**Background**

A flying school trains drone pilots on courses of cones laid out over grass. It runs its own machines and pays for every repair, and trainees land hard. It needs an electric multirotor drone with landing skids, and no camera.

**Goals**

- Carry 1 kg of ballast for loaded exercises.
- Hover for 16 minutes without ballast, at about 620 W, on 80% of one battery charge.
- Stay under control and land if one rotor stops, ballast aboard.
- Show a trainee which end is the nose from 50 m.
- Let the field crew replace a damaged rotor, arm, leg or skid with hand tools, without glue or solder.
- Pack for transport without tools or loose parts.

**Constraints**

- Battery: the school's own six-cell pack, 22.2 V, 10 Ah, 175 x 65 x 58 mm, 1.35 kg.
- Turning rotors stay within a circle of 1.6 m, to pass between the cones.
- Packed size: at most 650 x 650 x 600 mm.
- Mass ready to fly, without ballast: under 7 kg.
- At least 240 mm clear under the middle, for rough grass.
- Level landings on both skids at five times the loaded weight leave no lasting bend.
- Any motor mounting takes 65 N upward along the rotor's axis.
- Flown outdoors on dry days.
- 150 aircraft a year. This is a mid-priced product: purchase cost matters, and repair cost matters as much.

The maker is a small firm for unmanned aircraft. It has general machining, sheet, tube, printing, composite and finishing work in house or nearby, and the usual suppliers of castings, mouldings, forgings, electronics and catalogue parts.

**Design reasoning**

**How many rotors, and how large**

The lost rotor decides the count. I budget 5.9 kg, so with ballast the lift is 6.9 x 9.81 = 68 N. With six rotors of alternating hand, losing one forces the opposite rotor to zero and the other four to 17 N each. A rotor at zero can't give less, so pitch and yaw can no longer be controlled apart. With eight, roll, pitch and yaw still balance with the busiest rotors at 12 N. I estimate 21 N per rotor at full speed. I take eight.

Next comes disc size. In hover, 58 N through eight 15 inch discs (0.91 m²) needs 295 W ideally; at an overall efficiency of 0.48 that is about 615 W. The pack gives 222 Wh x 0.8 = 178 Wh, or 17 minutes. Thirteen-inch propellers would need about 710 W and miss the time. At 15 inches the disc centres stand 399 mm apart, which leaves 18 mm between 381 mm discs. The swept circle is 1.42 m.

The motor is a catalogue 4708 outrunner of 340 rpm per volt. At 16.5 A it gives about 0.028 x 16.5 = 0.46 N m, against the 0.45 N m that I estimate at full speed. Its 40 A controller has room for 25 A while speeding up.

**Eight arms that pack away**

Arms that swing sideways would lie across their neighbours, since the roots are only 120 mm apart. Arms that fold upward would have lift trying to open the hinge. So each arm folds down 90 degrees about a 6 mm steel pin set low under its tube. Lift then presses the socket's back against the hinge bracket. At 65 N the moment is 65 x 0.376 = 24 N m, which gives about 860 N at the stop, 28 mm above the pin. The pin sees 15 MPa in double shear.

The latch carries only the arm's weight on the ground: I count it as 0.37 kg at 376 mm, or 37 N at the latch. A small moulded turn-bar can do that. It turns 50 degrees by finger, and a sprung ball clicks into the upper plate at both ends. In a landing at five times the weight the arm loads it with 6.8 N m. A latch that lets go drops a turning rotor, so it is made for 1.5 x 6.8 = 10 N m, or 270 N at the latch. The roof over its groove, 3 mm thick, then sees 76 MPa as a plain strip, and I take 100 MPa as the strength of moist nylon. A roof of 2.2 mm would see 126 MPa and hold only 8 N m. The latch's screw is of class 12.9, and would see 690 MPa if its post slipped.

Arms rise 7 degrees, which lifts the motors about 46 mm for under 1% of lift. The blades turn on bosses of a milled hub and fold in along the tube. Folded pods hang 31 mm off the ground. Sixteen-inch propellers would need arms about 33 mm longer, and the pods would stand on the grass.

The tube is 25 x 0.8 mm in 7075-T6. At the socket's mouth 65 N gives 21.5 N m on 357 mm³, or 60 MPa, and the motor rises 2.5 mm. Carbon would be lighter, but it costs more and splinters in a crash. With about 0.35 kg at its end the arm rings near 44 Hz, so every start passes through that on the way to about 60 Hz in hover. That needs a vibration test.

**Hub and pods**

Two 2 mm plates of phenolic laminate stand 40 mm apart, with the brackets between them. A cast hub would need tooling that 150 a year won't repay; routed sheet needs none. Across that gap an arm's 24 N m becomes about 610 N in each plate.

Pods, latches and brackets run to 1,200 a year. That pays for simple moulds in glass-filled nylon for pods and latches. The brackets and sockets are milled 6061-T6, because they need true bores and stop faces. Each pod is two halves with 0.6 mm between them, so the neck bolts squeeze the tube. Metal sleeves carry the motor plate's bolts onto brass inserts, so that no nylon creeps under them. The controller's fins stand out through the floor, in the rotor's wash.

Front arms are yellow with red pods; rear arms are blue with black pods.

**Legs between the folded arms**

Four struts would compete with the folded arms for room. One leg a side, in the gap between two arms, carries a skid as a T. Leaning 19 degrees, it sets the skids 520 mm apart.

Five times the loaded weight is 338 N, or 169 N a leg. The leg tube, 22 x 0.8 mm, takes 20 N m at its upper bolt hole: 91 MPa. A windowed block between the plates, under four long screws, leads the moment into both. The skid is the spring. Each half, free for 167 mm beyond the tee, bends 3.4 mm under 85 N at 160 MPa. The tee's heel has 5.5 mm to the ground, and the rubber tips use some of the rest.

Sleeve and tee are slit clamps with cross bolts. Nothing in a leg is glued.

**Battery and wiring**

The pack hangs under a tray on two rails, where it can be changed without opening the hub; ballast goes on the tray under the same straps. The lowest strap is 271 mm up. The pack sits 17 mm forward, with its leads looped behind, which moves the balance by up to 1.35 x 17 / 5.9 = 4 mm.

Main leads run as a close pair through an anti-spark plug and a 200 A power module to a board with a 30 A fuse and a plug for each arm. Arm leads have a bow of slack in the hub and pass through the bracket and a bushed socket into the tube. The autopilot floats on silicone balls at about 25 Hz, below the rotors' 60 Hz. The compass stands on a mast over the hatch, away from the power leads, and the radio aerials hang under the hub.

**Building and mending**

Arms, legs, hatch and electronics stack are built on the bench. Brackets, rails, tray and stack go on the lower plate, and the arms are pinned and plugged. The upper plate closes the hub; then come legs, latches and hatch. Battery and propellers go on last.

To change an arm, the crew takes off the hatch's four screws, unplugs the leads, opens the latch and draws clip and pin. A leg comes off with four screws.

**Against the brief**

- Ballast 1 kg: met in room and lift; 73 mm is free between tray and power module, and hover uses 8.5 of 21 N a rotor, or 9.4 N at today's weight.
- 16 minutes at 620 W: missed so far, and to be tested. 178 Wh in 16 minutes is 667 W, so at 5.9 kg it holds only if overall efficiency reaches 295 / 667 = 0.44. My 0.48 is an estimate, which a thrust stand must confirm before release. Bought parts without screws and leads take about 3.2 kg, the other pieces bring that to 6.5 kg, and I count 0.2 kg for the leads. At 6.7 kg it draws about 745 W and flies 14 minutes. Brackets, sockets, pods and plates can't spare that 0.8 kg alone, so tubes and leg fittings must lose weight too, until the whole is back at 5.9 kg, with strength and the arms' ringing worked out again. Until then the loads of loaded hover and landing are 12% above those given here, which rotors, legs and skids can bear.
- One rotor lost: balanced on paper; the autopilot's response is to be tested.
- Nose seen at 50 m: to be tested.
- Field repair: met. Thread lock is a glue, and screws that go back without a lock nut would need it fresh, so those screws have a nylon patch instead, and are replaced when it wears. The arm tube is bonded in its socket, though, so a bent tube costs the school a socket too.
- Packing without tools or loose parts: met; latches, arms and blades turn by hand and stay on their pivots.
- School's battery: met in size, as tray and straps are drawn round 175 x 65 x 58 mm. Its current and plug aren't shown: the school has still to say whether the pack gives 200 A and can carry a QS8 plug.
- Circle 1.6 m: met, 1.42 m.
- Packed size: met, 546 x 530 x 541 mm.
- Under 7 kg: not shown yet. 6.7 kg leaves 0.3 kg, but the leads are a guess, and the main fuse and the board's own fuses and converter aren't in the model or the sum. They must be added up, and the aircraft is to be weighed.
- Clear height 240 mm: met, 271 mm.
- Landing at five times weight: legs and skids met on paper. At 6.7 kg plus ballast the edge of the leg's bolt hole sees about 3 x 82 = 246 MPa and the skid 179 MPa, and 7075-T6 yields at about 450. The latches see up to 6.8 N m, and I estimate that they hold 13. They are to be tested, and so is the laminate round the leg screws. A landing on one skid may bring its heel to the ground.
- 65 N at a motor: met in tube and hinge on paper, with 60 of about 450 MPa in the tube and 15 MPa of shear in a pin that bears over 200; the moulded pod and the laminate motor plate are to be tested.
- Price: not costed. Parts, tooling and the spares for a usual crash must be priced before release, since repair counts as much as purchase.

I accept some weak spots. There is no main fuse, because one would drop the aircraft. That one can't stay: a short in the main leads drops it anyway and can set the pack alight, so they need a fuse at the plug that carries 8 x 25 = 200 A and blows only on a short. That need is missed so far. Only about 50 mm of lead runs from the plug to the power module, and a bolted fuse of that rating is about 40 mm long, so plug, module and leads have to be laid out again round it, and its melting time checked against the pack's short-circuit current. The model that follows has neither this fuse nor the lighter parts yet, and both hold up its release. The hub is open to rain, so the aircraft suits the dry days of the brief and no others. The power leads may turn the compass by about 4 degrees in hover at 5.9 kg, and by 4 x 745 / 620 = 5 degrees at 6.7 kg, before correction. The autopilot has to be set to take that out by the power module's current reading, and checked in hover. With ballast, if overall efficiency is only a third, flight falls to 8 minutes, or to 9 or 10 once the weight is back at 5.9 kg.

design.py (build123d, millimetres) builds the pieces and their assembly, and ends with product, the parts list, where each made piece names the folder of its shop programs. Its other words: bodies: what moves as one, the first standing still; joins: how the copies of a body hold; joints: a tree, each at 0 in the pose drawn; stops: copies that meet at the end of a range; followers: pushed along until they touch; springs: their two ends; cables: drawn only; order: each copy with the way it comes from, and how far; show: about six seconds of the product at work; yearly: how many are made in a year; spec: the ratings, loads, sizes and flows of such a product; drives: what moves each axis; tools: tool points with their payload; balances: it walks, flies, swims or balances; tolerances: datums, sizes and fits that matter, by piece. Part 1 of 2:

FILE: design.py
"""Pilot-training octocopter: eight folding arms on an open two-plate hub, on two T-shaped legs."""

from math import acos, atan, cos, degrees, pi, radians, sin, sqrt

from build123d import *


# Fasteners: one thread throughout
M3, M3_CORE, M3_CLEAR, M3_CLOSE = 3, 2.5, 3.4, 3.2
TAP_DEPTH, TAP_DRILLED = 8, 10
CAP_HEAD_D, CAP_HEAD_H = 5.5, 3  # ISO 4762
NUT_AF, NUT_H = 5.5, 4  # ISO 10511
WASHER_D, WASHER_T = 7, 0.5  # ISO 7089
INSERT_D, INSERT_L = 4, 6  # brass, set by heat
PIN_GROOVE_D, PIN_GROOVE_W, PIN_CLIP_T, PIN_CLIP_D = 4, 0.8, 0.7, 9  # DIN 6799 4
GLUE_GAP = 0.2  # on the diameter of a bonded tube
CLAMP_GAP, SLIT = 0.1, 1  # on the diameter of a clamped tube, and the slit that its bolts draw shut

# Hub
ARMS = 8
AZIMUTHS = [-67.5 + 360 / ARMS * k for k in range(ARMS)]  # the first four are the front arms
PLATE_T = 2
LOWER_Z = 428
HUB_GAP = 40
DECK_Z = LOWER_Z + PLATE_T
UPPER_Z = DECK_Z + HUB_GAP
PLATE_APOTHEM = 149.5
SCALLOP_R, SCALLOP_AT, LEG_SCALLOP_AT, LOBE_R = 45, 180, 185, 6
WINDOW_FROM, WINDOW_TO, WINDOW_IN, WINDOW_OUT, WINDOW_R = 62, 96, 18, 26, 6
LEAD_HOLE_X, LEAD_HOLE_D, LEAD_Y = -14, 26, 6  # the battery leads' way through the lower plate
HATCH_OPENING, HATCH_APOTHEM, HATCH_EAR_R = 66, 72, 8  # four screws open the way to the autopilot, the fuses and every plug
HATCH_Z = UPPER_Z + PLATE_T
GNSS_HOLE_X, GNSS_HOLE_D = 40, 12
SPACER_STUD = 8

# Arm hinge, about its pin: x outward, z up
PIVOT_R, PIVOT_H = 157, 7
PIVOT_Z = DECK_Z + PIVOT_H
PIN_D, PIN_PLAY, PIN_HEAD_D, PIN_HEAD_H, PIN_END = 6, 0.05, 8, 2, 1.5
DIHEDRAL, FOLD = 7, 90
BRACKET_W, BRACKET_T, BRACKET_TOP = 34, 10, HUB_GAP - PIVOT_H
BRACKET_BACK = -PIVOT_H - BRACKET_T
FOOT_L, FOOT_H = 12, 6
BRACKET_SCREW_X, FOOT_SCREW_X, BRACKET_SCREW_Y = -13.5, -25, 13.5
CABLE_WINDOW, CABLE_WINDOW_Z, CABLE_WINDOW_R = 20, 16.5, 4.5
EAR_R, TONGUE_W, SIDE_PLAY = 6, 19, 0.1
SOCKET_W, SOCKET_D, SOCKET_L = 29, 30, 45
SOCKET_BLOCK_L, SOCKET_TOP, SOCKET_CHAMFER = 12, 34, 7
KNUCKLE_R, TONGUE_TOP = 6, 6.5  # the knuckle swings clear of the bracket
STOP_Z, HEEL_FROM, HEEL_X = 24, 5, 9  # only the top of the back and the heel bear on the bracket
GUSSET_W, GUSSET_BLEND, GUSSET_END = 8, 7.5, 1.5
SOCKET_CABLE_D, SOCKET_BOLT_X = 18, 29
LINER_BORE, LINER_L, LINER_FLANGE_D, LINER_FLANGE_T = 16, 6, 25, 1  # flanged bush 16 x 18 x 6 under the tube's end
LUG_D, LUG_H, LUG_REACH = 6, 5.5, 14
LUG_X = BRACKET_SCREW_X + LUG_REACH

# Latch
LATCH_TURN = 50  # until it meets the heads of the plate screws
LATCH_W = 2 * (BRACKET_SCREW_Y * cos(radians(LATCH_TURN)) - CAP_HEAD_D / 2)
LATCH_TAIL, LATCH_NOSE, LATCH_H, LATCH_HUB_D, LATCH_DRAFT = 15, 22, 13, 15, 3
LATCH_WALL, LATCH_FLOOR, LATCH_WELL_D, LATCH_GROOVE_H, LATCH_PLAY = 3, 2.8, 10, 5, 0.25  # the wall is also the roof over the groove, which holds the arm in a hard landing
POST_D, POST_FLANGE_D, POST_FLANGE_T = 6, 9, 1  # the post that the latch turns on is screwed down solid
RING_CORD, RING_GAP = 1.5, 1.2  # an O-ring under the post's flange brakes the latch
POST_L = LATCH_FLOOR + RING_GAP + POST_FLANGE_T
BALL_D, DETENT_R, DETENT_SEAT_D = 4, 10.5, 3  # a ball in the tail clicks into the upper plate, locked and open
DETENT_BORE, DETENT_DEPTH = 4.1, 11
SPRING_D, SPRING_WIRE, SPRING_COILS, SPRING_FREE = 4, 0.5, 8, 13.5  # 8 N on the ball
BALL_Z = sqrt(BALL_D**2 - DETENT_SEAT_D**2) / 2
SPRING_Z = BALL_Z + sqrt(BALL_D**2 - (SPRING_D - 2 * SPRING_WIRE) ** 2) / 2

# Arm, along its tube
TUBE_D, TUBE_L = 25, 350
TUBE_WALL, THIN_WALL = 1, 0.8  # of skids and rails, and of arms and legs
TUBE_RISE = 17  # of the tube's axis over the hinge pin
MOTOR_X = 376

# Motor pod, about the motor's axis
POD_OUTLINE = [(34.5, 18.5), (21, 31), (-18, 31), (-39, 21.5)]
POD_H, POD_WALL, POD_CORNER, POD_DRAFT = 15, 2, 7, 3
POD_SLIT = 0.3  # each half stands this far off the tube's axis, so that the neck bolts, at 0.25 N m, squeeze the tube
TUB_EDGE, TOP_EDGE = 6, 2.5
NECK_X = -75
TUBE_END_X = TUBE_L - MOTOR_X
NOSE_BOLT, REAR_BOLT, NECK_BOLT = (29, 15.5), (-33.5, 17.5), (-66, 17.5)
POD_BOSS_R, POD_PAD_R, POD_EAR_H = 4.5, 3.75, 7
LIMITER_D = 5  # the plate's bolts go solid through metal sleeves onto the tub's inserts
BOSS_WELL_D, BOSS_WELL_Z = 5.5, 8.5  # cores out the tub's bosses
NUT_SEAT = 3  # each neck bolt ends two threads or more past its nut
PEG_X, PEG_D = -50, 4  # a peg in each half keys the pod to the tube
SADDLE_X, STOP_RIB_W, STOP_NOTCH_R = -32, 26, 10
VENT_L, VENT_W, VENT_Y = 28, 3, (15, 21)
DECK_WINDOW, DECK_WINDOW_R = (44, 38), 8
MOTOR_PLATE_T, MOTOR_PLATE_INSET, MOTOR_PLATE_HOLE = 3, 1, 9
ESC_SIZE, ESC_X = (42, 22, 8), -1
SINK_SIZE, SINK_PLAY, FINS, FIN_H = (34, 16, 5), 1, 6, 3  # the controller's fins stand out of the tub's floor, in the rotor's wash
PHASE_PLUG_SIZE, PHASE_NOSE, PHASE_PLUG_X, PHASE_PITCH = (11, 13.5, 5.5), 5, 8, 3.5  # MR30, whose socket lies on the controller's back
PHASE_SOCKET = (PHASE_PLUG_X, 0, ESC_SIZE[2] + PHASE_PLUG_SIZE[2] / 2)

# Motor, from its foot: a catalogue outrunner with a stator of 47 x 8
MOTOR_D = 54
MOTOR_PCD = 25  # four M3, the usual motor foot
BASE_D, BASE_H, BASE_CHAMFER = 46, 4.5, 1.5
BASE_SLOT, BASE_SLOT_R = (6, 16), 17.5
COLLAR_D, STEM_D, STEM_TOP = 18, 14, 19.9
CLIP_ROOM_D, CLIP_ROOM_H, CLIP_D, CLIP_T = 16, 2.5, 7, 1
STATOR_D, STATOR_Z, STATOR_H, YOKE_D, SLOTS = 47, 7, 8, 28, 24
COIL_TO, COIL_W, COIL_END = 21.8, 3.4, 2
AIR_GAP, POLES = 0.3, 22
RING_ID, RING_Z, RING_TOP = 51.6, 5.5, 17
SPIGOT_Z, SPIGOT_WALL, RIM_TOP = 15.2, 1.5, 19
BELL_FLOOR, BELL_CROWN, HUB_D, HUB_TOP = 20, 22.5, 20, 28
SPOKES, SPOKE_W, VENT_FROM, VENT_TO, VENT_R = 6, 4, 12.5, 23, 2.2
SHAFT_D, SHAFT_PLAY, SHAFT_TOP = 4, 0.05, 32

# Propeller, 15 x 5.5 inch, on the motor's 4 mm pilot and two M3 at 12 mm
PROP_D, PROP_PITCH, PROP_SCREWS = 381, 140, 12
PROP_HUB_L, PROP_HUB_W, PROP_HUB_T, CAP_T = 50, 16, 3, 2.5
BLADE_PIVOT = (PROP_HUB_L - PROP_HUB_W) / 2
BLADE_EYE_D, BLADE_PLAY, BLADE_ROOT_W, BLADE_ROOT_T, BLADE_ROOT_L = 6, 0.05, 15, 4, 12
BLADE_RING_GAP = 1.25  # an O-ring under the cap keeps each blade where it is set
BLADE_BOSS_H = BLADE_ROOT_T + BLADE_RING_GAP
BLADE_FOLD, BLADE_STOP_W, CAP_ACCESS_D = 90, 2.5, 6
BLADE = [(26, 12.5, 3.4, 0), (31, 16, 3.6, 5), (41, 26, 3.4, 18), (55, 33, 3.2, None), (75, 37, 3, None), (100, 35, 2.6, None),
         (130, 29, 2.1, None), (158, 22, 1.6, None), (178, 14, 1.2, None), (PROP_D / 2, 5, 0.6, None)]  # radius, chord, thickness, angle if not the pitch's
BLADE_HEADING = 22.5

# Legs, down their axis from the lower plate
LEG_Y, LEG_LEAN, LEG_D, LEG_TUBE_L = 117, 19, 22, 395
TIP_D, TIP_L, TIP_BORE_L, TIP_NOSE_R, TIP_HEEL_R = 26, 29, 24, 8, 4
TIP_GROOVES, TIP_GROOVE_R = (8, 13, 18), 0.9
TIP_BORE = 11.5  # grips the skid
SKID_D, SKID_L, SKID_Z = 12, 400, TIP_D / 2
LEG_L = (LOWER_Z - SKID_Z) / cos(radians(LEG_LEAN))
MOUNT_SIZE, MOUNT_CORNER, MOUNT_FLANGE, MOUNT_L = (32, 38), 5, 12, 25
MOUNT_SCREWS, MOUNT_BOLT = (24, 27), 18.5
LEG_BLOCK, LEG_BLOCK_POST, LEG_BLOCK_FLANGE, LEG_BLOCK_R, LEG_BLOCK_BORE = (31, 34), 7, 5, 7.5, 18  # leads a leg's moment into both plates
FITTING_D = 27
SPOT_D, SPOT_GRIP = 7, 25  # flat seats for the leg bolts and their nuts
SLEEVE_L = 68
SLEEVE_SPIGOT_D, SLEEVE_SPIGOT_L, SLEEVE_BORE, SLEEVE_BOLT, SLIP = 20, 18, 16, 76, 0.04
LEG_TUBE_TOP, SLEEVE_SLIT_L = 30, 30
TEE_TOP, TEE_HEEL_R, TEE_SHOULDER, TEE_BOLTS = 40, 7.5, 5, (10, 28)  # the heel stays 5.5 off the ground, so that skid and tips take the landing
HEEL_SPOT_D, HEEL_GRIP = 10, 15  # seats for the bolt through heel and skid that keeps the skid centred; the tee's three bolts take 0.5 N m
TEE_FLOOR = LEG_L - LEG_TUBE_TOP - LEG_TUBE_L

# Rails, tray and battery
RAIL_D, RAIL_L, RAIL_Y, RAIL_Z = 10, 312, 76, 343
HANGER_X, HANGER_T, HANGER_TOP_W, HANGER_WAIST_W, HANGER_EYE_R, HANGER_SCREWS = 76, 6, 26, 16, 11, 17
HANGER_L = LOWER_Z - RAIL_Z
HANGER_WINDOWS = [(27, 26, 11), (56, 22, 8)]  # depth of the middle, length, width
GROMMET_D, GROMMET_LIP, GROMMET_LIP_T = 14, 1.2, 1.5
GROMMET_BORE = 9.5  # grips the rail
CLAMP_X, CLAMP_W, CLAMP_H, CLAMP_SCREWS = 62, 30, 17, 21
CUSHION_D, CLAMP_BORE = 14, 13.2  # each clamp seats on the tray and squeezes a rubber sleeve round the rail
TRAY_T = 3
TRAY_Z = RAIL_Z - CLAMP_BORE / 2 - TRAY_T
TRAY_FROM, TRAY_TO, TRAY_W, TRAY_ARM_W, TRAY_SPAN, TRAY_R = -71, 100, 86, 18, 184, 5
TRAY_WINDOWS, TRAY_WINDOW = (-52, 0, 70), (18, 44)
BATTERY, BATTERY_X, BATTERY_R = (175, 65, 58), 17, 4
PAD_SIZE, PAD_T = (160, 56), 1
BATTERY_TOP = TRAY_Z - PAD_T
STRAP_X, STRAP_W, STRAP_T, STRAP_SLOT = 26, 25, 1.5, (29, 4)
STRAP_Y = (BATTERY[1] + STRAP_T) / 2
PLUG_AT, PLUG_SLOPE, PLUG_SIZE, PLUG_NOSE = (-146, 0, 362), 55, (24, 26, 13), 10  # QS8
BALANCE_AT, BALANCE_SIZE = (-140, 0, 308), (8, 20, 6)  # JST XH, seven ways

# Electronics between the plates
BOARD_APOTHEM, BOARD_T, BOARD_LIFT, BOARD_SCREWS = 58, 1.6, 6, 82
BOARD_Z = DECK_Z + BOARD_LIFT
BOARD_TOP = BOARD_Z + BOARD_T
OUTLET_R, OUTLET_PITCH, SIGNAL_AT = 44, 5, (44, 14)  # each arm's power socket and signal socket
OUTLET_SIZE, OUTLET_NOSE, OUTLET_PIN = (4, 10.2, 5.2), 6, (1.6, 3)  # XT30
ARM_PLUG_SIZE = (12, *OUTLET_SIZE[1:])
LEAD_DRILL, OUTLET_DRILL = 4.8, 1.8  # for 8 AWG, and for the socket's pins
THROTTLE_SOCKET, RESERVE_SOCKET = (-32, 0), (32, 0)
DAMPER_PITCH, DAMPER_HOLE = 45, 5
DAMPER_D, DAMPER_H, DAMPER_BULB_H, DAMPER_WALL = 14, 14, 10, 0.6  # 0.3 N/mm each: the autopilot floats at 25 Hz, under the rotors' 60 Hz
DAMPER_COLLAR_D, DAMPER_LIP_T, DAMPER_BORE = 7, 1.5, 3
PILOT_TRAY, PILOT_TRAY_T, PILOT_TRAY_R, PILOT_TRAY_HOLE = 57, 1.5, 6, 24
PILOT_TRAY_Z = BOARD_TOP + DAMPER_H
PILOT_SIZE, TAPE_SIZE = (54, 38, 12), (50, 34, 1)
PILOT_FOOT = PILOT_TRAY_Z + PILOT_TRAY_T + TAPE_SIZE[2]
RADIO_SIZE, RADIO_Y = (22, 34, 16), 82
MODULE_SIZE, MODULE_X, TERMINAL_D, TERMINAL_INSET = (44, 30, 18), -78, 9, 7

# Aerials hang under the hub and the compass stands over it, clear of the plates and the power leads
CONTROL_AERIAL, CONTROL_AERIAL_AT = (3, 55), (104, -46)  # one ahead, one behind
TELEMETRY_AERIAL, TELEMETRY_AERIAL_AT = (9, 75), (108, 0)
BULKHEAD_D, BULKHEAD_PITCH, BULKHEAD_L, BULKHEAD_HOLE = 6, 0.75, 7, 6.2
BULKHEAD_AF, BULKHEAD_T = 10, 3
MAST_D, MAST_H, MAST_TOP_D, MAST_TOP_T, MAST_SCREWS = 16, 52, 36, 2.5, 9
MAST_BORE, MAST_FOOT = 13, 12
GNSS_D, GNSS_H = 50, 14
GNSS_Z = HATCH_Z + PLATE_T + MAST_H

UP = (Align.CENTER, Align.CENTER, Align.MIN)
DOWN = (Align.CENTER, Align.CENTER, Align.MAX)
FLIP, ALONG_X, ALONG_Y, ACROSS = Rot(180, 0, 0), Rot(0, 90, 0), Rot(-90, 0, 0), Plane.YZ.location
TUBE_PLANE = Plane(Rot(0, -DIHEDRAL, 0) * Pos(0, 0, TUBE_RISE) * ACROSS)  # across the tube's seat in its socket
MOUNT_TOP = Plane.XY.rotated((LEG_LEAN, 0, 0))


# Hole patterns

def turned(x, y, angle):
    a = radians(angle)
    return x * cos(a) - y * sin(a), x * sin(a) + y * cos(a)


def pair(x, y):
    return [(x, -y), (x, y)]


def grid(width, depth, y=0):
    return [(u * width / 2, y + v * depth / 2) for u in (-1, 1) for v in (-1, 1)]


def at_each_arm(points):
    return [turned(PIVOT_R + x, y, azimuth) for azimuth in AZIMUTHS for x, y in points]


BRACKET_HOLES = pair(BRACKET_SCREW_X, BRACKET_SCREW_Y)
FOOT_HOLES = pair(FOOT_SCREW_X, BRACKET_SCREW_Y)
LEG_HOLES = grid(*MOUNT_SCREWS, y=-LEG_Y) + grid(*MOUNT_SCREWS, y=LEG_Y)
HANGER_PLACES = grid(2 * HANGER_X, 2 * RAIL_Y)
HATCH_HOLES = grid(2 * HANGER_X, 2 * RAIL_Y - HANGER_SCREWS)  # over the hangers' inner screws
HANGER_OUTER_HOLES = grid(2 * HANGER_X, 2 * RAIL_Y + HANGER_SCREWS)
SPACER_HOLES = HANGER_OUTER_HOLES + HATCH_HOLES
DETENT_HOLES = [(BRACKET_SCREW_X + x, y) for x, y in (turned(-DETENT_R, 0, angle) for angle in (0, LATCH_TURN))]
BOARD_HOLES = grid(BOARD_SCREWS, BOARD_SCREWS)
DAMPER_HOLES = grid(DAMPER_PITCH, DAMPER_PITCH)
CONTROL_AERIAL_HOLES = [(side * CONTROL_AERIAL_AT[0], CONTROL_AERIAL_AT[1]) for side in (-1, 1)]
AERIAL_HOLES = [*CONTROL_AERIAL_HOLES, TELEMETRY_AERIAL_AT]
MAST_HOLES = pair(0, MAST_SCREWS / 2)
CLAMP_PLACES = grid(2 * CLAMP_X, 2 * RAIL_Y)
CLAMP_HOLES = [(x, y + dy) for x, y in CLAMP_PLACES for dy in (-CLAMP_SCREWS / 2, CLAMP_SCREWS / 2)]
PLATE_BOLTS = pair(*NOSE_BOLT) + pair(*REAR_BOLT)
NECK_BOLTS = pair(*NECK_BOLT)
MOTOR_HOLES = [turned(MOTOR_PCD / 2, 0, 45 + 90 * k) for k in range(4)]
PROP_HOLES = [(-PROP_SCREWS / 2, 0), (PROP_SCREWS / 2, 0)]
BLADE_PIVOTS = [(BLADE_PIVOT, 0), (-BLADE_PIVOT, 0)]


def blind_thread():
    """The room of a blind M3 hole that runs down from z = 0."""
    with BuildPart() as hole:
        Cylinder(M3 / 2, TAP_DEPTH, align=DOWN)
        Cylinder(M3_CORE / 2, TAP_DRILLED, align=DOWN)
    return hole.part


def half_section(points):
    """The face that a round piece is revolved from: (radius, z) all round."""
    with BuildSketch(Plane.XZ) as section:
        with BuildLine():
            Polyline(*points, close=True)
        make_face()
    return section.sketch



def hub_outline():
    with BuildSketch() as outline:
        RegularPolygon(PLATE_APOTHEM, ARMS, major_radius=False)
        with Locations(*[turned(LEG_SCALLOP_AT if angle % 180 == 90 else SCALLOP_AT, 0, angle) for angle in range(0, 360, 360 // ARMS)]):
            Circle(SCALLOP_R, mode=Mode.SUBTRACT)
        fillet(outline.vertices(), LOBE_R)
    return outline.sketch


def hub_window():
    with BuildSketch() as window:
        Polygon((WINDOW_FROM, -WINDOW_IN / 2), (WINDOW_TO, -WINDOW_OUT / 2), (WINDOW_TO, WINDOW_OUT / 2), (WINDOW_FROM, WINDOW_IN / 2), align=None)
        fillet(window.vertices(), WINDOW_R)
    return window.sketch


def make_lower_plate():
    with BuildPart() as plate:
        with BuildSketch():
            add(hub_outline())
            with PolarLocations(0, ARMS, AZIMUTHS[0]):
                add(hub_window(), mode=Mode.SUBTRACT)
            with Locations((LEAD_HOLE_X, 0)):
                Circle(LEAD_HOLE_D / 2, mode=Mode.SUBTRACT)
        extrude(amount=PLATE_T)
        with Locations(*at_each_arm(BRACKET_HOLES + FOOT_HOLES), *LEG_HOLES, *SPACER_HOLES, *BOARD_HOLES):
            Hole(M3_CLOSE / 2)
        with Locations(*AERIAL_HOLES):
            Hole(BULKHEAD_HOLE / 2)
    return plate.part


def make_upper_plate():
    with BuildPart() as plate:
        with BuildSketch():
            add(hub_outline())
            with BuildSketch(mode=Mode.SUBTRACT) as opening:
                RegularPolygon(HATCH_OPENING, ARMS, major_radius=False)
                fillet(opening.vertices(), WINDOW_R)
        extrude(amount=PLATE_T)
        with Locations(*at_each_arm([*BRACKET_HOLES, (BRACKET_SCREW_X, 0)]), *LEG_HOLES, *SPACER_HOLES):
            Hole(M3_CLOSE / 2)
        with Locations(*at_each_arm(DETENT_HOLES)):
            Hole(DETENT_SEAT_D / 2)
    return plate.part


def make_hatch():
    with BuildPart() as hatch:
        with BuildSketch() as plan:
            RegularPolygon(HATCH_APOTHEM, ARMS, major_radius=False)
            for hole in HATCH_HOLES[:2]:
                SlotCenterPoint((0, 0), hole, 2 * HATCH_EAR_R)
            fillet(plan.vertices().filter_by(lambda v: Vector(v).length < HATCH_APOTHEM + HATCH_EAR_R), WINDOW_R)
            with Locations((GNSS_HOLE_X, 0)):
                Circle(GNSS_HOLE_D / 2, mode=Mode.SUBTRACT)
        extrude(amount=PLATE_T)
        with Locations(*HATCH_HOLES, *MAST_HOLES):
            Hole(M3_CLEAR / 2)
    return hatch.part


def motor_slots():
    """The ways for the leads and the cooling air through the motor's foot and its plate."""
    with BuildSketch() as slots:
        with PolarLocations(BASE_SLOT_R, 4):
            SlotOverall(BASE_SLOT[1], BASE_SLOT[0], rotation=90)
    return slots.sketch


def make_motor_plate():
    with BuildPart() as plate:
        with BuildSketch():
            add(pod_outline(MOTOR_PLATE_INSET))
            Circle(MOTOR_PLATE_HOLE / 2, mode=Mode.SUBTRACT)
            add(motor_slots(), mode=Mode.SUBTRACT)
        extrude(amount=MOTOR_PLATE_T)
        with Locations(*PLATE_BOLTS, *MOTOR_HOLES):
            Hole(M3_CLOSE / 2)
    return plate.part


def make_battery_tray():
    with BuildPart() as tray:
        with BuildSketch() as plan:
            with Locations(((TRAY_FROM + TRAY_TO) / 2, 0)):
                Rectangle(TRAY_TO - TRAY_FROM, TRAY_W)
            with Locations((-CLAMP_X, 0), (CLAMP_X, 0)):
                Rectangle(TRAY_ARM_W, TRAY_SPAN)
            fillet(plan.vertices(), TRAY_R)
            with Locations(*[(x, 0) for x in TRAY_WINDOWS]):
                RectangleRounded(*TRAY_WINDOW, TRAY_R, mode=Mode.SUBTRACT)
            with Locations(*grid(2 * STRAP_X, 2 * STRAP_Y)):
                SlotOverall(*STRAP_SLOT, mode=Mode.SUBTRACT)
        extrude(amount=TRAY_T)
        with Locations(*CLAMP_HOLES):
            Hole(M3_CLOSE / 2)
    return tray.part


def make_autopilot_tray():
    with BuildPart() as tray:
        with BuildSketch():
            RectangleRounded(PILOT_TRAY, PILOT_TRAY, PILOT_TRAY_R)
            Circle(PILOT_TRAY_HOLE / 2, mode=Mode.SUBTRACT)
        extrude(amount=PILOT_TRAY_T)
        with Locations(*DAMPER_HOLES):
            Hole(DAMPER_HOLE / 2)
    return tray.part



def plain_tube(diameter, length, holes=(), wall=TUBE_WALL):
    """A tube up z, with cross holes for M3 bolts at the given heights."""
    with BuildPart() as tube:
        with BuildSketch():
            Circle(diameter / 2)
            Circle(diameter / 2 - wall, mode=Mode.SUBTRACT)
        extrude(amount=length)
        for z in holes:
            with Locations(Plane((0, 0, z), z_dir=(0, 1, 0))):
                Cylinder(M3_CLOSE / 2, 2 * diameter, mode=Mode.SUBTRACT)
    return tube.part


def make_arm_tube():
    with BuildPart() as tube:
        add(plain_tube(TUBE_D, TUBE_L, [SOCKET_BOLT_X], THIN_WALL))
        with Locations(Plane((0, 0, MOTOR_X + PEG_X), z_dir=(1, 0, 0))):
            Cylinder((PEG_D + 0.2) / 2, 2 * TUBE_D, mode=Mode.SUBTRACT)
    return tube.part


LEG_TUBE_HOLES = [TEE_BOLTS[1] - TEE_FLOOR, LEG_TUBE_TOP + LEG_TUBE_L - SLEEVE_BOLT]


def make_leg_tube():
    return plain_tube(LEG_D, LEG_TUBE_L, LEG_TUBE_HOLES, THIN_WALL)


def make_skid():
    return plain_tube(SKID_D, SKID_L, [SKID_L / 2])


def make_rail():
    return plain_tube(RAIL_D, RAIL_L)


# Arm hinge

def make_hinge_bracket():
    with BuildPart() as bracket:
        with BuildSketch(Plane.XZ):
            Polygon((-PIVOT_H, -PIVOT_H), (-PIVOT_H, BRACKET_TOP), (BRACKET_BACK, BRACKET_TOP), (BRACKET_BACK, FOOT_H - PIVOT_H),
                    (BRACKET_BACK - FOOT_L, FOOT_H - PIVOT_H), (BRACKET_BACK - FOOT_L, -PIVOT_H), align=None)
        extrude(amount=BRACKET_W / 2, both=True)
        with BuildSketch(Plane.XZ):
            Circle(EAR_R)
            Rectangle(PIVOT_H, 2 * EAR_R, align=(Align.MAX, Align.CENTER))
        extrude(amount=SOCKET_W / 2, both=True)
        with Locations((-PIVOT_H, 0, 0)):
            Box(PIVOT_H + EAR_R, TONGUE_W + 2 * SIDE_PLAY, 3 * EAR_R, align=(Align.MIN, Align.CENTER, Align.CENTER), mode=Mode.SUBTRACT)
        with BuildSketch(Plane.YZ):
            with Locations((0, CABLE_WINDOW_Z)):
                RectangleRounded(CABLE_WINDOW, CABLE_WINDOW, CABLE_WINDOW_R)
        extrude(amount=BRACKET_BACK, mode=Mode.SUBTRACT)
        with Locations(Plane.XZ):
            Cylinder(PIN_D / 2, BRACKET_W, mode=Mode.SUBTRACT)
        with Locations(*[(x, y, BRACKET_TOP) for x, y in BRACKET_HOLES], *[Pos(x, y, -PIVOT_H) * Rot(180, 0, 0) for x, y in BRACKET_HOLES]):
            add(blind_thread(), mode=Mode.SUBTRACT)
        with Locations((BRACKET_SCREW_X, 0, BRACKET_TOP)):
            Cylinder(M3 / 2, BRACKET_TOP - CABLE_WINDOW_Z, align=DOWN, mode=Mode.SUBTRACT)
        with Locations(*FOOT_HOLES):
            Hole(M3 / 2)
    return bracket.part


def socket_side():
    """The socket seen along its pin: back, knuckle, heel, gusset and mouth."""
    chin = turned(SOCKET_L, TUBE_RISE - SOCKET_D / 2 - GUSSET_END, DIHEDRAL)
    brow = turned(SOCKET_L, TUBE_RISE + SOCKET_D / 2 + 2, DIHEDRAL)
    with BuildSketch() as side:
        Polygon((-KNUCKLE_R, -KNUCKLE_R), (HEEL_FROM, -PIVOT_H), (HEEL_X, -PIVOT_H), chin, brow, (-PIVOT_H, SOCKET_TOP + LUG_H + 0.5), (-PIVOT_H, STOP_Z), align=None)
        fillet(side.vertices().sort_by_distance((-PIVOT_H, -PIVOT_H, 0))[0], KNUCKLE_R)
    return side.sketch


def socket_front():
    """The section of the socket's barrel and gusset, about the tube's axis."""
    with BuildSketch() as front:
        Circle(SOCKET_D / 2)
        Rectangle(GUSSET_W, TUBE_RISE + PIVOT_H + 4, align=(Align.CENTER, Align.MAX))
        fillet(front.vertices().filter_by_position(Axis.Y, -SOCKET_D / 2, -1), GUSSET_BLEND)
    return front.sketch


def make_arm_socket():
    shoulder = TUBE_PLANE.offset(SOCKET_BLOCK_L)
    with BuildPart() as socket:
        with BuildSketch(Plane.XZ):
            add(socket_side())
        extrude(amount=SOCKET_W / 2, both=True)
        with BuildSketch(Plane.YZ.offset(-PIVOT_H)):  # flat top and chamfered shoulders of the block
            Polygon((-SOCKET_W, SOCKET_TOP + SOCKET_W), (-SOCKET_W, SOCKET_TOP - SOCKET_CHAMFER - SOCKET_W / 2), (SOCKET_CHAMFER - SOCKET_W / 2, SOCKET_TOP),
                    (SOCKET_W / 2 - SOCKET_CHAMFER, SOCKET_TOP), (SOCKET_W, SOCKET_TOP - SOCKET_CHAMFER - SOCKET_W / 2), (SOCKET_W, SOCKET_TOP + SOCKET_W), align=None)
        extrude(amount=PIVOT_H + SOCKET_BLOCK_L, mode=Mode.SUBTRACT)
        with BuildSketch(shoulder):
            Rectangle(3 * SOCKET_D, 3 * SOCKET_D)
            add(socket_front(), mode=Mode.SUBTRACT)
        extrude(amount=SOCKET_L, mode=Mode.SUBTRACT)
        with BuildSketch(Plane.YZ):  # the tongue that runs between the bracket's ears
            with Locations(*[(side * (TONGUE_W + SOCKET_W) / 2, TONGUE_TOP) for side in (-1, 1)]):
                Rectangle(SOCKET_W, SOCKET_W, align=(Align.CENTER, Align.MAX))
        extrude(amount=SOCKET_L, both=True, mode=Mode.SUBTRACT)
        with Locations((LUG_X, 0, SOCKET_TOP)):
            Cylinder(LUG_D / 2, LUG_H, align=UP)
        with Locations(TUBE_PLANE.offset(-LINER_FLANGE_T)):
            Cylinder((TUBE_D + GLUE_GAP) / 2, SOCKET_L + 2, align=UP, mode=Mode.SUBTRACT)
            Cylinder(SOCKET_CABLE_D / 2, SOCKET_L, mode=Mode.SUBTRACT)
        with Locations(TUBE_PLANE.offset(SOCKET_L)):
            Cone((TUBE_D + GLUE_GAP) / 2, (TUBE_D + GLUE_GAP) / 2 + 1, 1, mode=Mode.SUBTRACT)
        with Locations(Plane.XZ):
            Cylinder(PIN_D / 2, SOCKET_W, mode=Mode.SUBTRACT)
            with Locations(turned(SOCKET_BOLT_X, TUBE_RISE, DIHEDRAL)):
                Cylinder(M3_CLOSE / 2, SOCKET_W + 1, mode=Mode.SUBTRACT)
    return socket.part


PIN_GROOVE = SOCKET_W + 2 * SIDE_PLAY
PIN_L = PIN_GROOVE + PIN_GROOVE_W + PIN_END


def make_hinge_pin():
    r, end = (PIN_D - PIN_PLAY) / 2, PIN_L
    with BuildPart() as pin:
        revolve(half_section([(0, -PIN_HEAD_H), (PIN_HEAD_D / 2, -PIN_HEAD_H), (PIN_HEAD_D / 2, 0), (r, 0), (r, end - 0.4), (r - 0.4, end), (0, end)]))
        with BuildSketch(Plane.XY.offset(PIN_GROOVE)):
            Circle(PIN_D)
            Circle(PIN_GROOVE_D / 2, mode=Mode.SUBTRACT)
        extrude(amount=PIN_GROOVE_W, mode=Mode.SUBTRACT)
    return pin.part


def make_latch_post():
    r, under = POST_D / 2, POST_L - POST_FLANGE_T
    with BuildPart() as post:
        revolve(half_section([(0, 0), (r - 0.3, 0), (r, 0.3), (r, under), (POST_FLANGE_D / 2, under), (POST_FLANGE_D / 2, POST_L), (0, POST_L)]))
        Hole(M3_CLOSE / 2)
    return post.part


def latch_body():
    with BuildPart() as body:
        with BuildSketch() as plan:
            with Locations(((LATCH_NOSE - LATCH_TAIL) / 2, 0)):
                RectangleRounded(LATCH_NOSE + LATCH_TAIL, LATCH_W, 3)
            Circle(LATCH_HUB_D / 2)
        extrude(amount=LATCH_H, taper=LATCH_DRAFT)
    return body.part


def latch_groove():
    """The arc in the latch's underside that swings over the socket's lug; its mouth is flared."""
    inner, lip, stop, flare = LATCH_WELL_D / 2 + LATCH_WALL, LUG_REACH + LUG_D / 2 + 0.1, LUG_D / 2 + 0.05, 0.5
    knee, end = turned(lip, 0, -10), (sqrt(lip**2 - stop**2), stop)
    with BuildPart() as groove:
        with BuildSketch():
            with BuildLine():
                Polyline(end, (inner, end[1]), (inner, -LATCH_W), (knee[0] + flare, -LATCH_W), knee)
                RadiusArc(knee, end, -lip)
            make_face()
        extrude(amount=LATCH_GROOVE_H, taper=0.6)
    return groove.part


def detent_bore():
    with BuildPart() as bore:
        with Locations((-DETENT_R, 0)):
            Cone(DETENT_BORE / 2 + 0.1, DETENT_BORE / 2, DETENT_DEPTH, align=UP)
    return bore.part


def make_latch():
    web = LATCH_WELL_D / 2 + LATCH_WALL
    pocket_w = LATCH_W - 2 * LATCH_WALL - 1
    with BuildPart() as latch:
        add(latch_body())
        add(latch_groove(), mode=Mode.SUBTRACT)
        add(detent_bore(), mode=Mode.SUBTRACT)
        with BuildSketch(Plane.XY.offset(LATCH_FLOOR)):  # the well for the post's flange and its O-ring
            Circle(LATCH_WELL_D / 2)
        extrude(amount=LATCH_H, taper=-1, mode=Mode.SUBTRACT)
        with BuildSketch(Plane.XY.offset(LATCH_GROOVE_H + LATCH_WALL)):
            with Locations((web, 0)):
                RectangleRounded(LATCH_NOSE - web - LATCH_WALL - 0.5, pocket_w, 1.5, align=(Align.MIN, Align.CENTER))
        extrude(amount=LATCH_H, taper=-1, mode=Mode.SUBTRACT)
        Hole((POST_D + LATCH_PLAY) / 2)
    return latch.part


def make_detent_spring():
    return make_ring(SPRING_D - 2 * SPRING_WIRE, SPRING_D, DETENT_DEPTH - SPRING_Z)


# Motor pod: both halves are drawn with the split face down

def pod_outline(inset=0):
    with BuildSketch() as outline:
        Polygon(*POD_OUTLINE, *[(x, -y) for x, y in reversed(POD_OUTLINE)], align=None)
        fillet(outline.vertices(), POD_CORNER)
        if inset:
            offset(amount=-inset)
    return outline.sketch


def pod_hull(edge, inset=0):
    with BuildPart() as hull:
        with BuildSketch(Plane.XY.offset(POD_SLIT)):
            add(pod_outline(inset))
        extrude(amount=POD_H - POD_SLIT - inset, taper=POD_DRAFT)
        fillet(hull.edges().group_by(Axis.Z)[-1], edge - inset)
    return hull.part


def pod_neck(radius):
    """A half barrel along the tube, from the neck's drafted end into the hull's back wall."""
    back = POD_OUTLINE[-1][0] + POD_WALL + 1
    with BuildPart() as neck:
        with BuildSketch(Plane.YZ.offset(NECK_X)):
            Circle(radius)
        extrude(amount=back - NECK_X)
        split(bisect_by=Plane.XY.offset(POD_SLIT))
        split(bisect_by=Plane(Pos(NECK_X, 0, 0) * Rot(0, 90 + POD_DRAFT, 0)))
    return neck.part


def pod_room(edge, stop):
    """The room in a pod half, between the corner bosses and the ribs that bear on the tube."""
    floor = Plane.XY.offset(POD_H)
    with BuildPart() as room:
        add(pod_hull(edge, POD_WALL))
        with BuildSketch(floor):
            for bolt, corner in zip(PLATE_BOLTS, pair(*POD_OUTLINE[0]) + pair(*POD_OUTLINE[-1])):
                SlotCenterPoint(corner, bolt, 2 * POD_BOSS_R)
        extrude(amount=-POD_H, taper=1, mode=Mode.SUBTRACT)
        with BuildSketch(floor):
            with Locations((SADDLE_X, 0)):
                Rectangle(POD_WALL, 2 * REAR_BOLT[1])
            if stop:
                with Locations((TUBE_END_X, 0)):
                    Rectangle(POD_WALL, STOP_RIB_W, align=(Align.MIN, Align.CENTER))
        extrude(amount=-POD_H, taper=1, mode=Mode.SUBTRACT)
    return room.part


def pod_outside(edge):
    with BuildPart() as outside:
        add(pod_hull(edge))
        add(pod_neck(TUBE_D / 2 + POD_WALL))
        with BuildSketch(Plane.XY.offset(POD_SLIT)):
            with Locations((NECK_BOLT[0], 0)):
                SlotCenterToCenter(2 * NECK_BOLT[1], 2 * POD_BOSS_R + 1.5, rotation=90)
        extrude(amount=POD_EAR_H - POD_SLIT, taper=POD_DRAFT)
    return outside.part


def pod_shell(edge, stop):
    with BuildPart() as shell:
        add(pod_outside(edge))
        add(pod_room(edge, stop), mode=Mode.SUBTRACT)
        with Locations(Plane.YZ.offset(TUBE_END_X - 0.5)):
            Cylinder(TUBE_D / 2, 2 * (TUBE_END_X - NECK_X), align=DOWN, mode=Mode.SUBTRACT)
        with Locations(*PLATE_BOLTS):  # the halves meet on these pads alone
            Cylinder(POD_PAD_R, POD_SLIT, align=UP)
        with Locations((PEG_X, 0, TUBE_D / 2 + 0.5)):
            Cylinder(PEG_D / 2, 2.5, align=DOWN)
        with Locations(*PLATE_BOLTS, *NECK_BOLTS):
            Cone(M3_CLEAR / 2 + 0.1, M3_CLOSE / 2 + 0.03, POD_H, align=UP, mode=Mode.SUBTRACT)
    return shell.part


def tub_wells():
    """The traps for the neck's nuts, and the wells under the inserts."""
    with BuildPart() as wells:
        with BuildSketch(Plane.XY.offset(NUT_SEAT)):
            with Locations(*NECK_BOLTS):
                RegularPolygon((NUT_AF + 0.15) / 2, 6, major_radius=False)
        extrude(amount=POD_H, taper=-0.6)
        with Locations(*[(x, y, BOSS_WELL_Z) for x, y in PLATE_BOLTS]):
            Cone(BOSS_WELL_D / 2, BOSS_WELL_D / 2 + 0.3, POD_H, align=UP)
    return wells.part


def pod_vents():
    """The air slots in the tub's floor, and the window for the speed controller's fins."""
    with BuildPart() as vents:
        with BuildSketch(Plane.XY.offset(POD_H - POD_WALL - 1)):
            with Locations(*[place for y in VENT_Y for place in pair(0, y)]):
                SlotOverall(VENT_L, VENT_W)
            with Locations((ESC_X, 0)):
                RectangleRounded(SINK_SIZE[0] + SINK_PLAY, SINK_SIZE[1] + SINK_PLAY, SINK_PLAY)
        extrude(amount=2 * POD_WALL, taper=-POD_DRAFT)
    return vents.part


def deck_window():
    with BuildPart() as window:
        with BuildSketch(Plane.XY.offset(POD_H - POD_WALL - 1)):
            RectangleRounded(*DECK_WINDOW, DECK_WINDOW_R)
        extrude(amount=2 * POD_WALL, taper=-POD_DRAFT)
    return window.part


def make_pod_tub():
    with BuildPart() as tub:
        add(pod_shell(TUB_EDGE, stop=True))
        add(tub_wells(), mode=Mode.SUBTRACT)
        with Locations(*PLATE_BOLTS):
            Cylinder(INSERT_D / 2, INSERT_L + 1, align=UP, mode=Mode.SUBTRACT)
        with Locations(Plane.YZ.offset(TUBE_END_X)):  # the leads' way over the tube stop
            Cylinder(STOP_NOTCH_R, 3 * POD_WALL, mode=Mode.SUBTRACT)
        add(pod_vents(), mode=Mode.SUBTRACT)
    return tub.part


def make_pod_top():
    with BuildPart() as top:
        add(pod_shell(TOP_EDGE, stop=False))
        with Locations(*PLATE_BOLTS):
            Cone(LIMITER_D / 2 + 0.17, LIMITER_D / 2 + 0.03, POD_H, align=UP, mode=Mode.SUBTRACT)
        add(deck_window(), mode=Mode.SUBTRACT)
    return top.part


# Motor: bought complete and balanced, with its bearings, which are left out

def make_motor_base():
    bore = (SHAFT_D + SHAFT_PLAY) / 2
    with BuildPart() as base:
        revolve(half_section([
            (CLIP_ROOM_D / 2, 0), (BASE_D / 2 - BASE_CHAMFER, 0), (BASE_D / 2, BASE_CHAMFER), (BASE_D / 2, BASE_H), (COLLAR_D / 2, BASE_H),
            (COLLAR_D / 2, STATOR_Z), (STEM_D / 2, STATOR_Z), (STEM_D / 2, STEM_TOP), (bore, STEM_TOP), (bore, CLIP_ROOM_H), (CLIP_ROOM_D / 2, CLIP_ROOM_H)]))
        extrude(motor_slots(), amount=BASE_H, mode=Mode.SUBTRACT)
        with Locations(*MOTOR_HOLES):
            Hole(M3 / 2)
    return base.part


def bell_vent():
    with BuildSketch() as vent:
        Circle(VENT_TO)
        Circle(VENT_FROM, mode=Mode.SUBTRACT)
        apex = SPOKE_W / 2 / sin(pi / SPOKES)
        Polygon((apex, 0), *[(apex + x, y) for x, y in (turned(MOTOR_D, 0, -180 / SPOKES), turned(MOTOR_D, 0, 180 / SPOKES))], align=None, mode=Mode.INTERSECT)
        fillet(vent.vertices().filter_by(lambda v: abs(v.Y) > 1), VENT_R)
    return vent.sketch


def make_bell():
    spigot, shaft, clip = RING_ID / 2, SHAFT_D / 2, CLIP_ROOM_H - SHAFT_PLAY
    with BuildPart() as bell:
        revolve(half_section([
            (0, clip - CLIP_T), (CLIP_D / 2, clip - CLIP_T), (CLIP_D / 2, clip), (shaft, clip), (shaft, BELL_FLOOR), (HUB_D / 2 + 1, BELL_FLOOR),
            (spigot - SPIGOT_WALL, RING_TOP + 0.6), (spigot - SPIGOT_WALL, SPIGOT_Z), (spigot, SPIGOT_Z), (spigot, RING_TOP), (MOTOR_D / 2, RING_TOP), (MOTOR_D / 2, RIM_TOP),
            (HUB_D / 2, BELL_CROWN), (HUB_D / 2, HUB_TOP), (shaft, HUB_TOP), (shaft, SHAFT_TOP - 0.4), (shaft - 0.4, SHAFT_TOP), (0, SHAFT_TOP)]))
        with BuildSketch(Plane.XY.offset(SPIGOT_Z)):
            with PolarLocations(0, SPOKES, 90):
                add(bell_vent())
        extrude(amount=HUB_TOP, mode=Mode.SUBTRACT)
        with Locations(*PROP_HOLES):
            Hole(M3 / 2)
    return bell.part


def make_flux_ring():
    with BuildPart() as ring:
        with Locations((0, 0, RING_Z)):
            Cylinder(MOTOR_D / 2, RING_TOP - RING_Z, align=UP)
        Hole(RING_ID / 2)
    return ring.part


def make_stator():
    with BuildPart() as stator:
        with BuildSketch(Plane.XY.offset(STATOR_Z)):
            Circle(STATOR_D / 2)
            Circle(COIL_TO + 0.4, mode=Mode.SUBTRACT)
            with PolarLocations(STATOR_D / 2, SLOTS, 180 / SLOTS):
                Rectangle(4, 1.2, mode=Mode.SUBTRACT)
            with PolarLocations((YOKE_D + STATOR_D) / 4 - 0.6, SLOTS):
                Rectangle((STATOR_D - YOKE_D) / 2, 1.6)
            Circle(YOKE_D / 2)
            Circle(STEM_D / 2, mode=Mode.SUBTRACT)
        extrude(amount=STATOR_H)
        coil_from = YOKE_D / 2 + 0.5
        with BuildSketch(*[Plane(Rot(0, 0, 360 / SLOTS * k) * Pos(coil_from, 0, STATOR_Z + STATOR_H / 2) * ACROSS) for k in range(SLOTS)]):
            SlotOverall(STATOR_H + 2 * COIL_END, COIL_W, rotation=90)
        extrude(amount=COIL_TO - coil_from)
    return stator.part


def make_magnet_ring():
    bore = STATOR_D / 2 + AIR_GAP
    with BuildPart() as magnets:
        with BuildSketch(Plane.XY.offset(STATOR_Z)):
            Circle(RING_ID / 2)
            Circle(bore, mode=Mode.SUBTRACT)
            with PolarLocations(bore, POLES):
                Rectangle(3, 1, mode=Mode.SUBTRACT)
        extrude(amount=STATOR_H)
    return magnets.part


# Propeller

def blade_stops():
    """Two bars along the hub's sides: a folded blade's root meets their ends."""
    with BuildSketch() as bars:
        with Locations(*pair(0, (PROP_HUB_W - BLADE_STOP_W) / 2)):
            Rectangle(2 * BLADE_PIVOT - BLADE_ROOT_W, BLADE_STOP_W)
    return bars.sketch


def make_propeller_hub():
    with BuildPart() as hub:
        with BuildSketch():
            SlotOverall(PROP_HUB_L, PROP_HUB_W)
        extrude(amount=PROP_HUB_T)
        with BuildSketch(Plane.XY.offset(PROP_HUB_T)):
            add(blade_stops())
            with Locations(*BLADE_PIVOTS):
                Circle((BLADE_EYE_D - BLADE_PLAY) / 2)
        extrude(amount=BLADE_BOSS_H)
        Hole(SHAFT_D / 2 + 0.01)
        with Locations(*PROP_HOLES):
            Hole(M3_CLEAR / 2)
        with Locations(*BLADE_PIVOTS):
            Hole(M3 / 2)
    return hub.part


def make_propeller_cap():
    with BuildPart() as cap:
        with BuildSketch():
            SlotOverall(PROP_HUB_L, PROP_HUB_W)
        extrude(amount=CAP_T)
        with Locations(*BLADE_PIVOTS):
            Hole(M3_CLEAR / 2)
        with Locations(*PROP_HOLES):  # the hub's screws pass, so that the propeller comes off whole
            Hole(CAP_ACCESS_D / 2)
    return cap.part


def make_blade(hand):
    """A blade about its pivot. hand: 1 turns anticlockwise, seen from above, and -1 clockwise."""
    with BuildPart() as blade:
        for radius, chord, thick, angle in BLADE:
            angle = degrees(atan(PROP_PITCH / (2 * pi * radius))) if angle is None else angle
            camber = 0.3 * thick if radius > BLADE[1][0] else 0
            nose, tail = (0.42, 0), (-0.58, 0)
            back = [nose, (0.36, 0.33), (0.12, 0.5), (-0.25, 0.34), tail]
            face = [tail, (-0.25, -0.26), (0.12, -0.5), (0.36, -0.36), nose]
            with BuildSketch(Plane(Pos(radius - BLADE_PIVOT, 0, BLADE_ROOT_T / 2) * ACROSS)):
                with BuildLine():
                    for skin in (back, face):
                        Spline(*[turned(hand * u * chord, v * thick + camber * (1 - (2 * u + 0.16) ** 2), hand * angle) for u, v in skin])
                make_face()
        loft()
        with BuildSketch():
            Circle(BLADE_ROOT_W / 2)
            Rectangle(BLADE_ROOT_L, BLADE_ROOT_W, align=(Align.MIN, Align.CENTER))
        extrude(amount=BLADE_ROOT_T)
        Hole(BLADE_EYE_D / 2)
    return blade.part


# Legs

def leg_bolt_hole(spot=SPOT_D, grip=SPOT_GRIP):
    """The room of a cross hole along z, spot-faced at both ends."""
    with BuildPart() as hole:
        Cylinder(M3_CLOSE / 2, FITTING_D)
        with Locations(Pos(0, 0, grip / 2), FLIP * Pos(0, 0, grip / 2)):
            Cylinder(spot / 2, FITTING_D - grip, align=UP)
    return hole.part


def leg_block_window(width):
    with BuildSketch() as window:
        RectangleRounded(width - 2 * LEG_BLOCK_POST, HUB_GAP - 2 * LEG_BLOCK_FLANGE, LEG_BLOCK_R)
    return window.sketch


def make_leg_block():
    with BuildPart() as block:
        Box(*LEG_BLOCK, HUB_GAP)
        for plane, width in zip((Plane.XZ, Plane.YZ), LEG_BLOCK):
            with BuildSketch(plane):
                add(leg_block_window(width))
            extrude(amount=HUB_GAP, both=True, mode=Mode.SUBTRACT)
        Hole(LEG_BLOCK_BORE / 2)
        with Locations(*grid(*MOUNT_SCREWS)):
            Hole(M3_CLEAR / 2)
    return block.part


def make_leg_mount():
    with BuildPart() as mount:
        with BuildSketch(Plane.XY.offset(-MOUNT_FLANGE)):
            RectangleRounded(*MOUNT_SIZE, MOUNT_CORNER)
        extrude(amount=2 * MOUNT_FLANGE)
        Cylinder(FITTING_D / 2, MOUNT_L, align=DOWN)
        split(bisect_by=MOUNT_TOP, keep=Keep.BOTTOM)
        Hole(SLEEVE_SPIGOT_D / 2)
        with Locations((0, 0, -MOUNT_L)):
            Cone(SLEEVE_SPIGOT_D / 2 + 1.2, SLEEVE_SPIGOT_D / 2, 1.2, mode=Mode.SUBTRACT)
        with Locations(MOUNT_TOP):
            with Locations(*grid(*MOUNT_SCREWS)):
                add(blind_thread(), mode=Mode.SUBTRACT)
            with Locations(*grid(*MOUNT_SCREWS)[::2]):  # these two come out of the flange's thin side
                Cylinder(M3 / 2, TAP_DEPTH + 1, align=DOWN, mode=Mode.SUBTRACT)
        with Locations(Pos(0, 0, -MOUNT_BOLT) * ALONG_X):
            add(leg_bolt_hole(), mode=Mode.SUBTRACT)
    return mount.part


def make_leg_sleeve():
    spigot, bore, r = (SLEEVE_SPIGOT_D - SLIP) / 2, (LEG_D + CLAMP_GAP) / 2, FITTING_D / 2
    top, end = SLEEVE_SPIGOT_L - MOUNT_L, -MOUNT_L - SLEEVE_L
    with BuildPart() as sleeve:
        revolve(half_section([
            (SLEEVE_BORE / 2, top), (SLEEVE_BORE / 2, -LEG_TUBE_TOP), (bore, -LEG_TUBE_TOP), (bore, end + 0.5), (bore + 0.5, end), (r - 1, end), (r, end + 3),
            (r, -MOUNT_L), (spigot, -MOUNT_L), (spigot, top - 0.6), (spigot - 0.6, top)]))
        with Locations(Pos(0, 0, -MOUNT_BOLT) * ALONG_X, Pos(0, 0, -SLEEVE_BOLT) * ALONG_Y):
            add(leg_bolt_hole(), mode=Mode.SUBTRACT)
        with Locations((0, 0, end)):
            Box(2 * FITTING_D, SLIT, SLEEVE_SLIT_L, align=UP, mode=Mode.SUBTRACT)
    return sleeve.part

def tee_side():
    """The tee seen along its skid: a round heel, and flanks that run out from it past the barrel."""
    corner = Vector(FITTING_D / 2 + 1, TEE_SHOULDER)
    touch = (corner.normalized() * TEE_HEEL_R).rotate(Axis.Z, -degrees(acos(TEE_HEEL_R / corner.length)))
    with BuildSketch() as side:
        with BuildLine():
            Polyline(touch, corner, (corner.X, TEE_TOP), (-corner.X, TEE_TOP), (-corner.X, corner.Y), (-touch.X, touch.Y))
            ThreePointArc((-touch.X, touch.Y), (0, -TEE_HEEL_R), touch)
        make_face()
    return side.sketch


def make_skid_tee():
    bore, r = (LEG_D + CLAMP_GAP) / 2, FITTING_D / 2
    with BuildPart() as tee:
        revolve(half_section([(0, -r), (r, -r), (r, TEE_TOP - 3), (r - 1, TEE_TOP), (bore + 0.5, TEE_TOP), (bore, TEE_TOP - 0.5), (bore, TEE_FLOOR), (0, TEE_FLOOR)]))
        with BuildSketch(Plane.YZ):
            add(tee_side())
            Circle((SKID_D + CLAMP_GAP) / 2, mode=Mode.SUBTRACT)
        extrude(amount=FITTING_D, both=True, mode=Mode.INTERSECT)
        with Locations(*[Pos(0, 0, z) * ALONG_Y for z in TEE_BOLTS]):
            add(leg_bolt_hole(), mode=Mode.SUBTRACT)
        with Locations(ALONG_Y):
            add(leg_bolt_hole(HEEL_SPOT_D, HEEL_GRIP), mode=Mode.SUBTRACT)
        Box(2 * FITTING_D, SLIT, TEE_TOP, align=UP, mode=Mode.SUBTRACT)
    return tee.part


def make_skid_tip():
    with BuildPart() as tip:
        Cylinder(TIP_D / 2, TIP_L, align=UP)
        fillet(tip.edges().sort_by(Axis.Z)[-1], TIP_NOSE_R)
        fillet(tip.edges().filter_by(GeomType.CIRCLE).sort_by(Axis.Z)[0], TIP_HEEL_R)
        with Locations(*[(0, 0, z) for z in TIP_GROOVES]):
            Torus(TIP_D / 2 + 0.1, TIP_GROOVE_R, mode=Mode.SUBTRACT)
        Cylinder(TIP_BORE / 2, TIP_BORE_L, align=UP, mode=Mode.SUBTRACT)
    return tip.part


# Rails and battery

def make_rail_hanger():
    with BuildPart() as hanger:
        with BuildSketch() as plan:
            Polygon((-HANGER_WAIST_W / 2, 0), (HANGER_WAIST_W / 2, 0), (HANGER_TOP_W / 2, HANGER_L), (-HANGER_TOP_W / 2, HANGER_L), align=None)
            Circle(HANGER_EYE_R)
            fillet(plan.vertices().filter_by_position(Axis.Y, 1, HANGER_EYE_R), 10)
            Circle(GROMMET_D / 2, mode=Mode.SUBTRACT)
            for depth, length, width in HANGER_WINDOWS:
                with Locations((0, HANGER_L - depth)):
                    SlotOverall(length, width, rotation=90, mode=Mode.SUBTRACT)
        extrude(amount=HANGER_T / 2, both=True)
        with Locations(*[Pos(side * HANGER_SCREWS / 2, HANGER_L, 0) * Rot(-90, 0, 0) for side in (-1, 1)]):
            add(blind_thread(), mode=Mode.SUBTRACT)
    return hanger.part


def make_tray_clamp():
    foot = -CLAMP_BORE / 2
    with BuildPart() as clamp:
        with BuildSketch() as plan:
            with Locations((0, foot)):
                Rectangle(CLAMP_W, CLAMP_H, align=(Align.CENTER, Align.MIN))
            fillet(plan.vertices().group_by(Axis.Y)[-1], 2)
            Circle(CLAMP_BORE / 2, mode=Mode.SUBTRACT)
            Rectangle(CLAMP_BORE, CLAMP_BORE, align=(Align.CENTER, Align.MAX), mode=Mode.SUBTRACT)
        extrude(amount=HANGER_T / 2, both=True)
        with Locations(*[Pos(side * CLAMP_SCREWS / 2, foot, 0) * Rot(90, 0, 0) for side in (-1, 1)]):
            add(blind_thread(), mode=Mode.SUBTRACT)
    return clamp.part


def make_battery_pad():
    with BuildPart() as pad:
        with BuildSketch():
            RectangleRounded(*PAD_SIZE, TRAY_R)
        extrude(amount=PAD_T)
    return pad.part


def make_mast():
    with BuildPart() as mast:
        revolve(half_section([(0, 0), (MAST_D / 2, 0), (MAST_D / 2, MAST_H - MAST_TOP_T - 2), (MAST_D / 2 + 2, MAST_H - MAST_TOP_T), (MAST_TOP_D / 2, MAST_H - MAST_TOP_T), (MAST_TOP_D / 2, MAST_H), (0, MAST_H)]))
        with Locations((0, 0, MAST_FOOT)):
            Cylinder(MAST_BORE / 2, MAST_H, align=UP, mode=Mode.SUBTRACT)
        with Locations(*[Pos(x, y, 0) * Rot(180, 0, 0) for x, y in MAST_HOLES]):
            add(blind_thread(), mode=Mode.SUBTRACT)
    return mast.part


def make_power_board():
    with BuildPart() as board:
        with BuildSketch():
            RegularPolygon(BOARD_APOTHEM, ARMS, major_radius=False)
        extrude(amount=BOARD_T)
        with Locations(*BOARD_HOLES):
            Hole(M3_CLOSE / 2)
        with Locations(*DAMPER_HOLES):
            Hole(DAMPER_HOLE / 2)
        with Locations(*pair(LEAD_HOLE_X, LEAD_Y)):
            Hole(LEAD_DRILL / 2)
        with Locations(*[turned(x, y, azimuth) for azimuth in AZIMUTHS for x, y in pair(OUTLET_R, OUTLET_PITCH / 2)]):
            Hole(OUTLET_DRILL / 2)
    return board.part


# Bought parts

def make_cap_screw(length):
    with BuildPart() as screw:
        Cylinder(CAP_HEAD_D / 2, CAP_HEAD_H, align=UP)
        chamfer(screw.edges().sort_by(Axis.Z)[-1], 0.25)
        Cylinder(M3 / 2, length, align=DOWN)
        with BuildSketch(Plane.XY.offset(CAP_HEAD_H)):
            RegularPolygon(1.25, 6, major_radius=False)
        extrude(amount=-1.65, mode=Mode.SUBTRACT)
    return screw.part


def make_button_screw(length):
    with BuildPart() as screw:
        with BuildSketch(Plane.XZ):
            with BuildLine():
                Polyline((1.15, 1.65), (0, 1.65), (0, -length), (M3 / 2, -length), (M3 / 2, 0), (2.85, 0), (2.85, 0.25))
                RadiusArc((2.85, 0.25), (1.15, 1.65), -3.2)
            make_face()
        revolve()
        with BuildSketch(Plane.XY.offset(1.65)):
            RegularPolygon(0.98, 6, major_radius=False)
        extrude(amount=-1, mode=Mode.SUBTRACT)
    return screw.part


def make_lock_nut():
    with BuildPart() as nut:
        with BuildSketch():
            RegularPolygon(NUT_AF / 2, 6, major_radius=False)
        extrude(amount=2.4)
        Cylinder(2.6, NUT_H, align=UP)
        Hole(M3 / 2)
    return nut.part


def make_ring(bore, outside, height):
    with BuildPart() as ring:
        Cylinder(outside / 2, height, align=UP)
        Hole(bore / 2)
    return ring.part


def make_bulkhead_nut():
    with BuildPart() as nut:
        with BuildSketch():
            RegularPolygon(BULKHEAD_AF / 2, 6, major_radius=False)
        extrude(amount=BULKHEAD_T)
        Hole(BULKHEAD_D / 2)
    return nut.part


def make_insert():
    with BuildPart() as insert:
        Cylinder(INSERT_D / 2, INSERT_L, align=DOWN)
        Hole(M3 / 2)
    return insert.part


def make_ball():
    with BuildPart() as ball:
        Sphere(BALL_D / 2)
    return ball.part


def make_o_ring():
    with BuildPart() as ring:
        Torus((POST_D + RING_CORD) / 2, RING_CORD / 2)
    return ring.part


def make_cable_bush():
    with BuildPart() as bush:
        Cylinder(SOCKET_CABLE_D / 2, LINER_L, align=DOWN)
        Cylinder(LINER_FLANGE_D / 2, LINER_FLANGE_T, align=DOWN)
        Hole(LINER_BORE / 2)
    return bush.part


def make_e_clip(groove, outside, thickness):
    with BuildPart() as clip:
        with BuildSketch():
            Circle(outside / 2)
            Circle(groove / 2, mode=Mode.SUBTRACT)
            Polygon(*pair(0, 0.42 * groove), *pair(1.25 * groove, -groove / 2), align=None, mode=Mode.SUBTRACT)
        extrude(amount=thickness)
    return clip.part


def make_standoff(height, stud, depth):
    """A hexagon spacer that stands on z = 0, with its stud down and a tapped hole in its top."""
    with BuildPart() as standoff:
        with BuildSketch():
            RegularPolygon(NUT_AF / 2, 6, major_radius=False)
        extrude(amount=height)
        Cylinder(M3 / 2, stud, align=DOWN)
        with Locations((0, 0, height)):
            Hole(M3 / 2, depth)
    return standoff.part


def make_damper():
    """A hollow ball that stands on z = 0, with a neck and a lip at each end for the holes of board and tray."""
    with BuildPart() as damper:
        with BuildSketch(Plane.XZ):
            with Locations((0, DAMPER_H / 2)):
                Ellipse(DAMPER_D / 2, DAMPER_BULB_H / 2)
                Rectangle(DAMPER_COLLAR_D, DAMPER_H)
            for z, panel, side in ((0, BOARD_T, -1), (DAMPER_H, PILOT_TRAY_T, 1)):
                with Locations((0, z + side * panel / 2)):
                    Rectangle(DAMPER_HOLE, panel)
                with Locations((0, z + side * (panel + DAMPER_LIP_T / 2))):
                    Trapezoid(DAMPER_COLLAR_D, DAMPER_LIP_T, 55, rotation=90 - 90 * side)
            with Locations((0, DAMPER_H / 2)):
                Ellipse(DAMPER_D / 2 - DAMPER_WALL, DAMPER_BULB_H / 2 - DAMPER_WALL, mode=Mode.SUBTRACT)
                Rectangle(DAMPER_BORE, 2 * DAMPER_H, mode=Mode.SUBTRACT)
            split(bisect_by=Plane.YZ)
        revolve()
    return damper.part
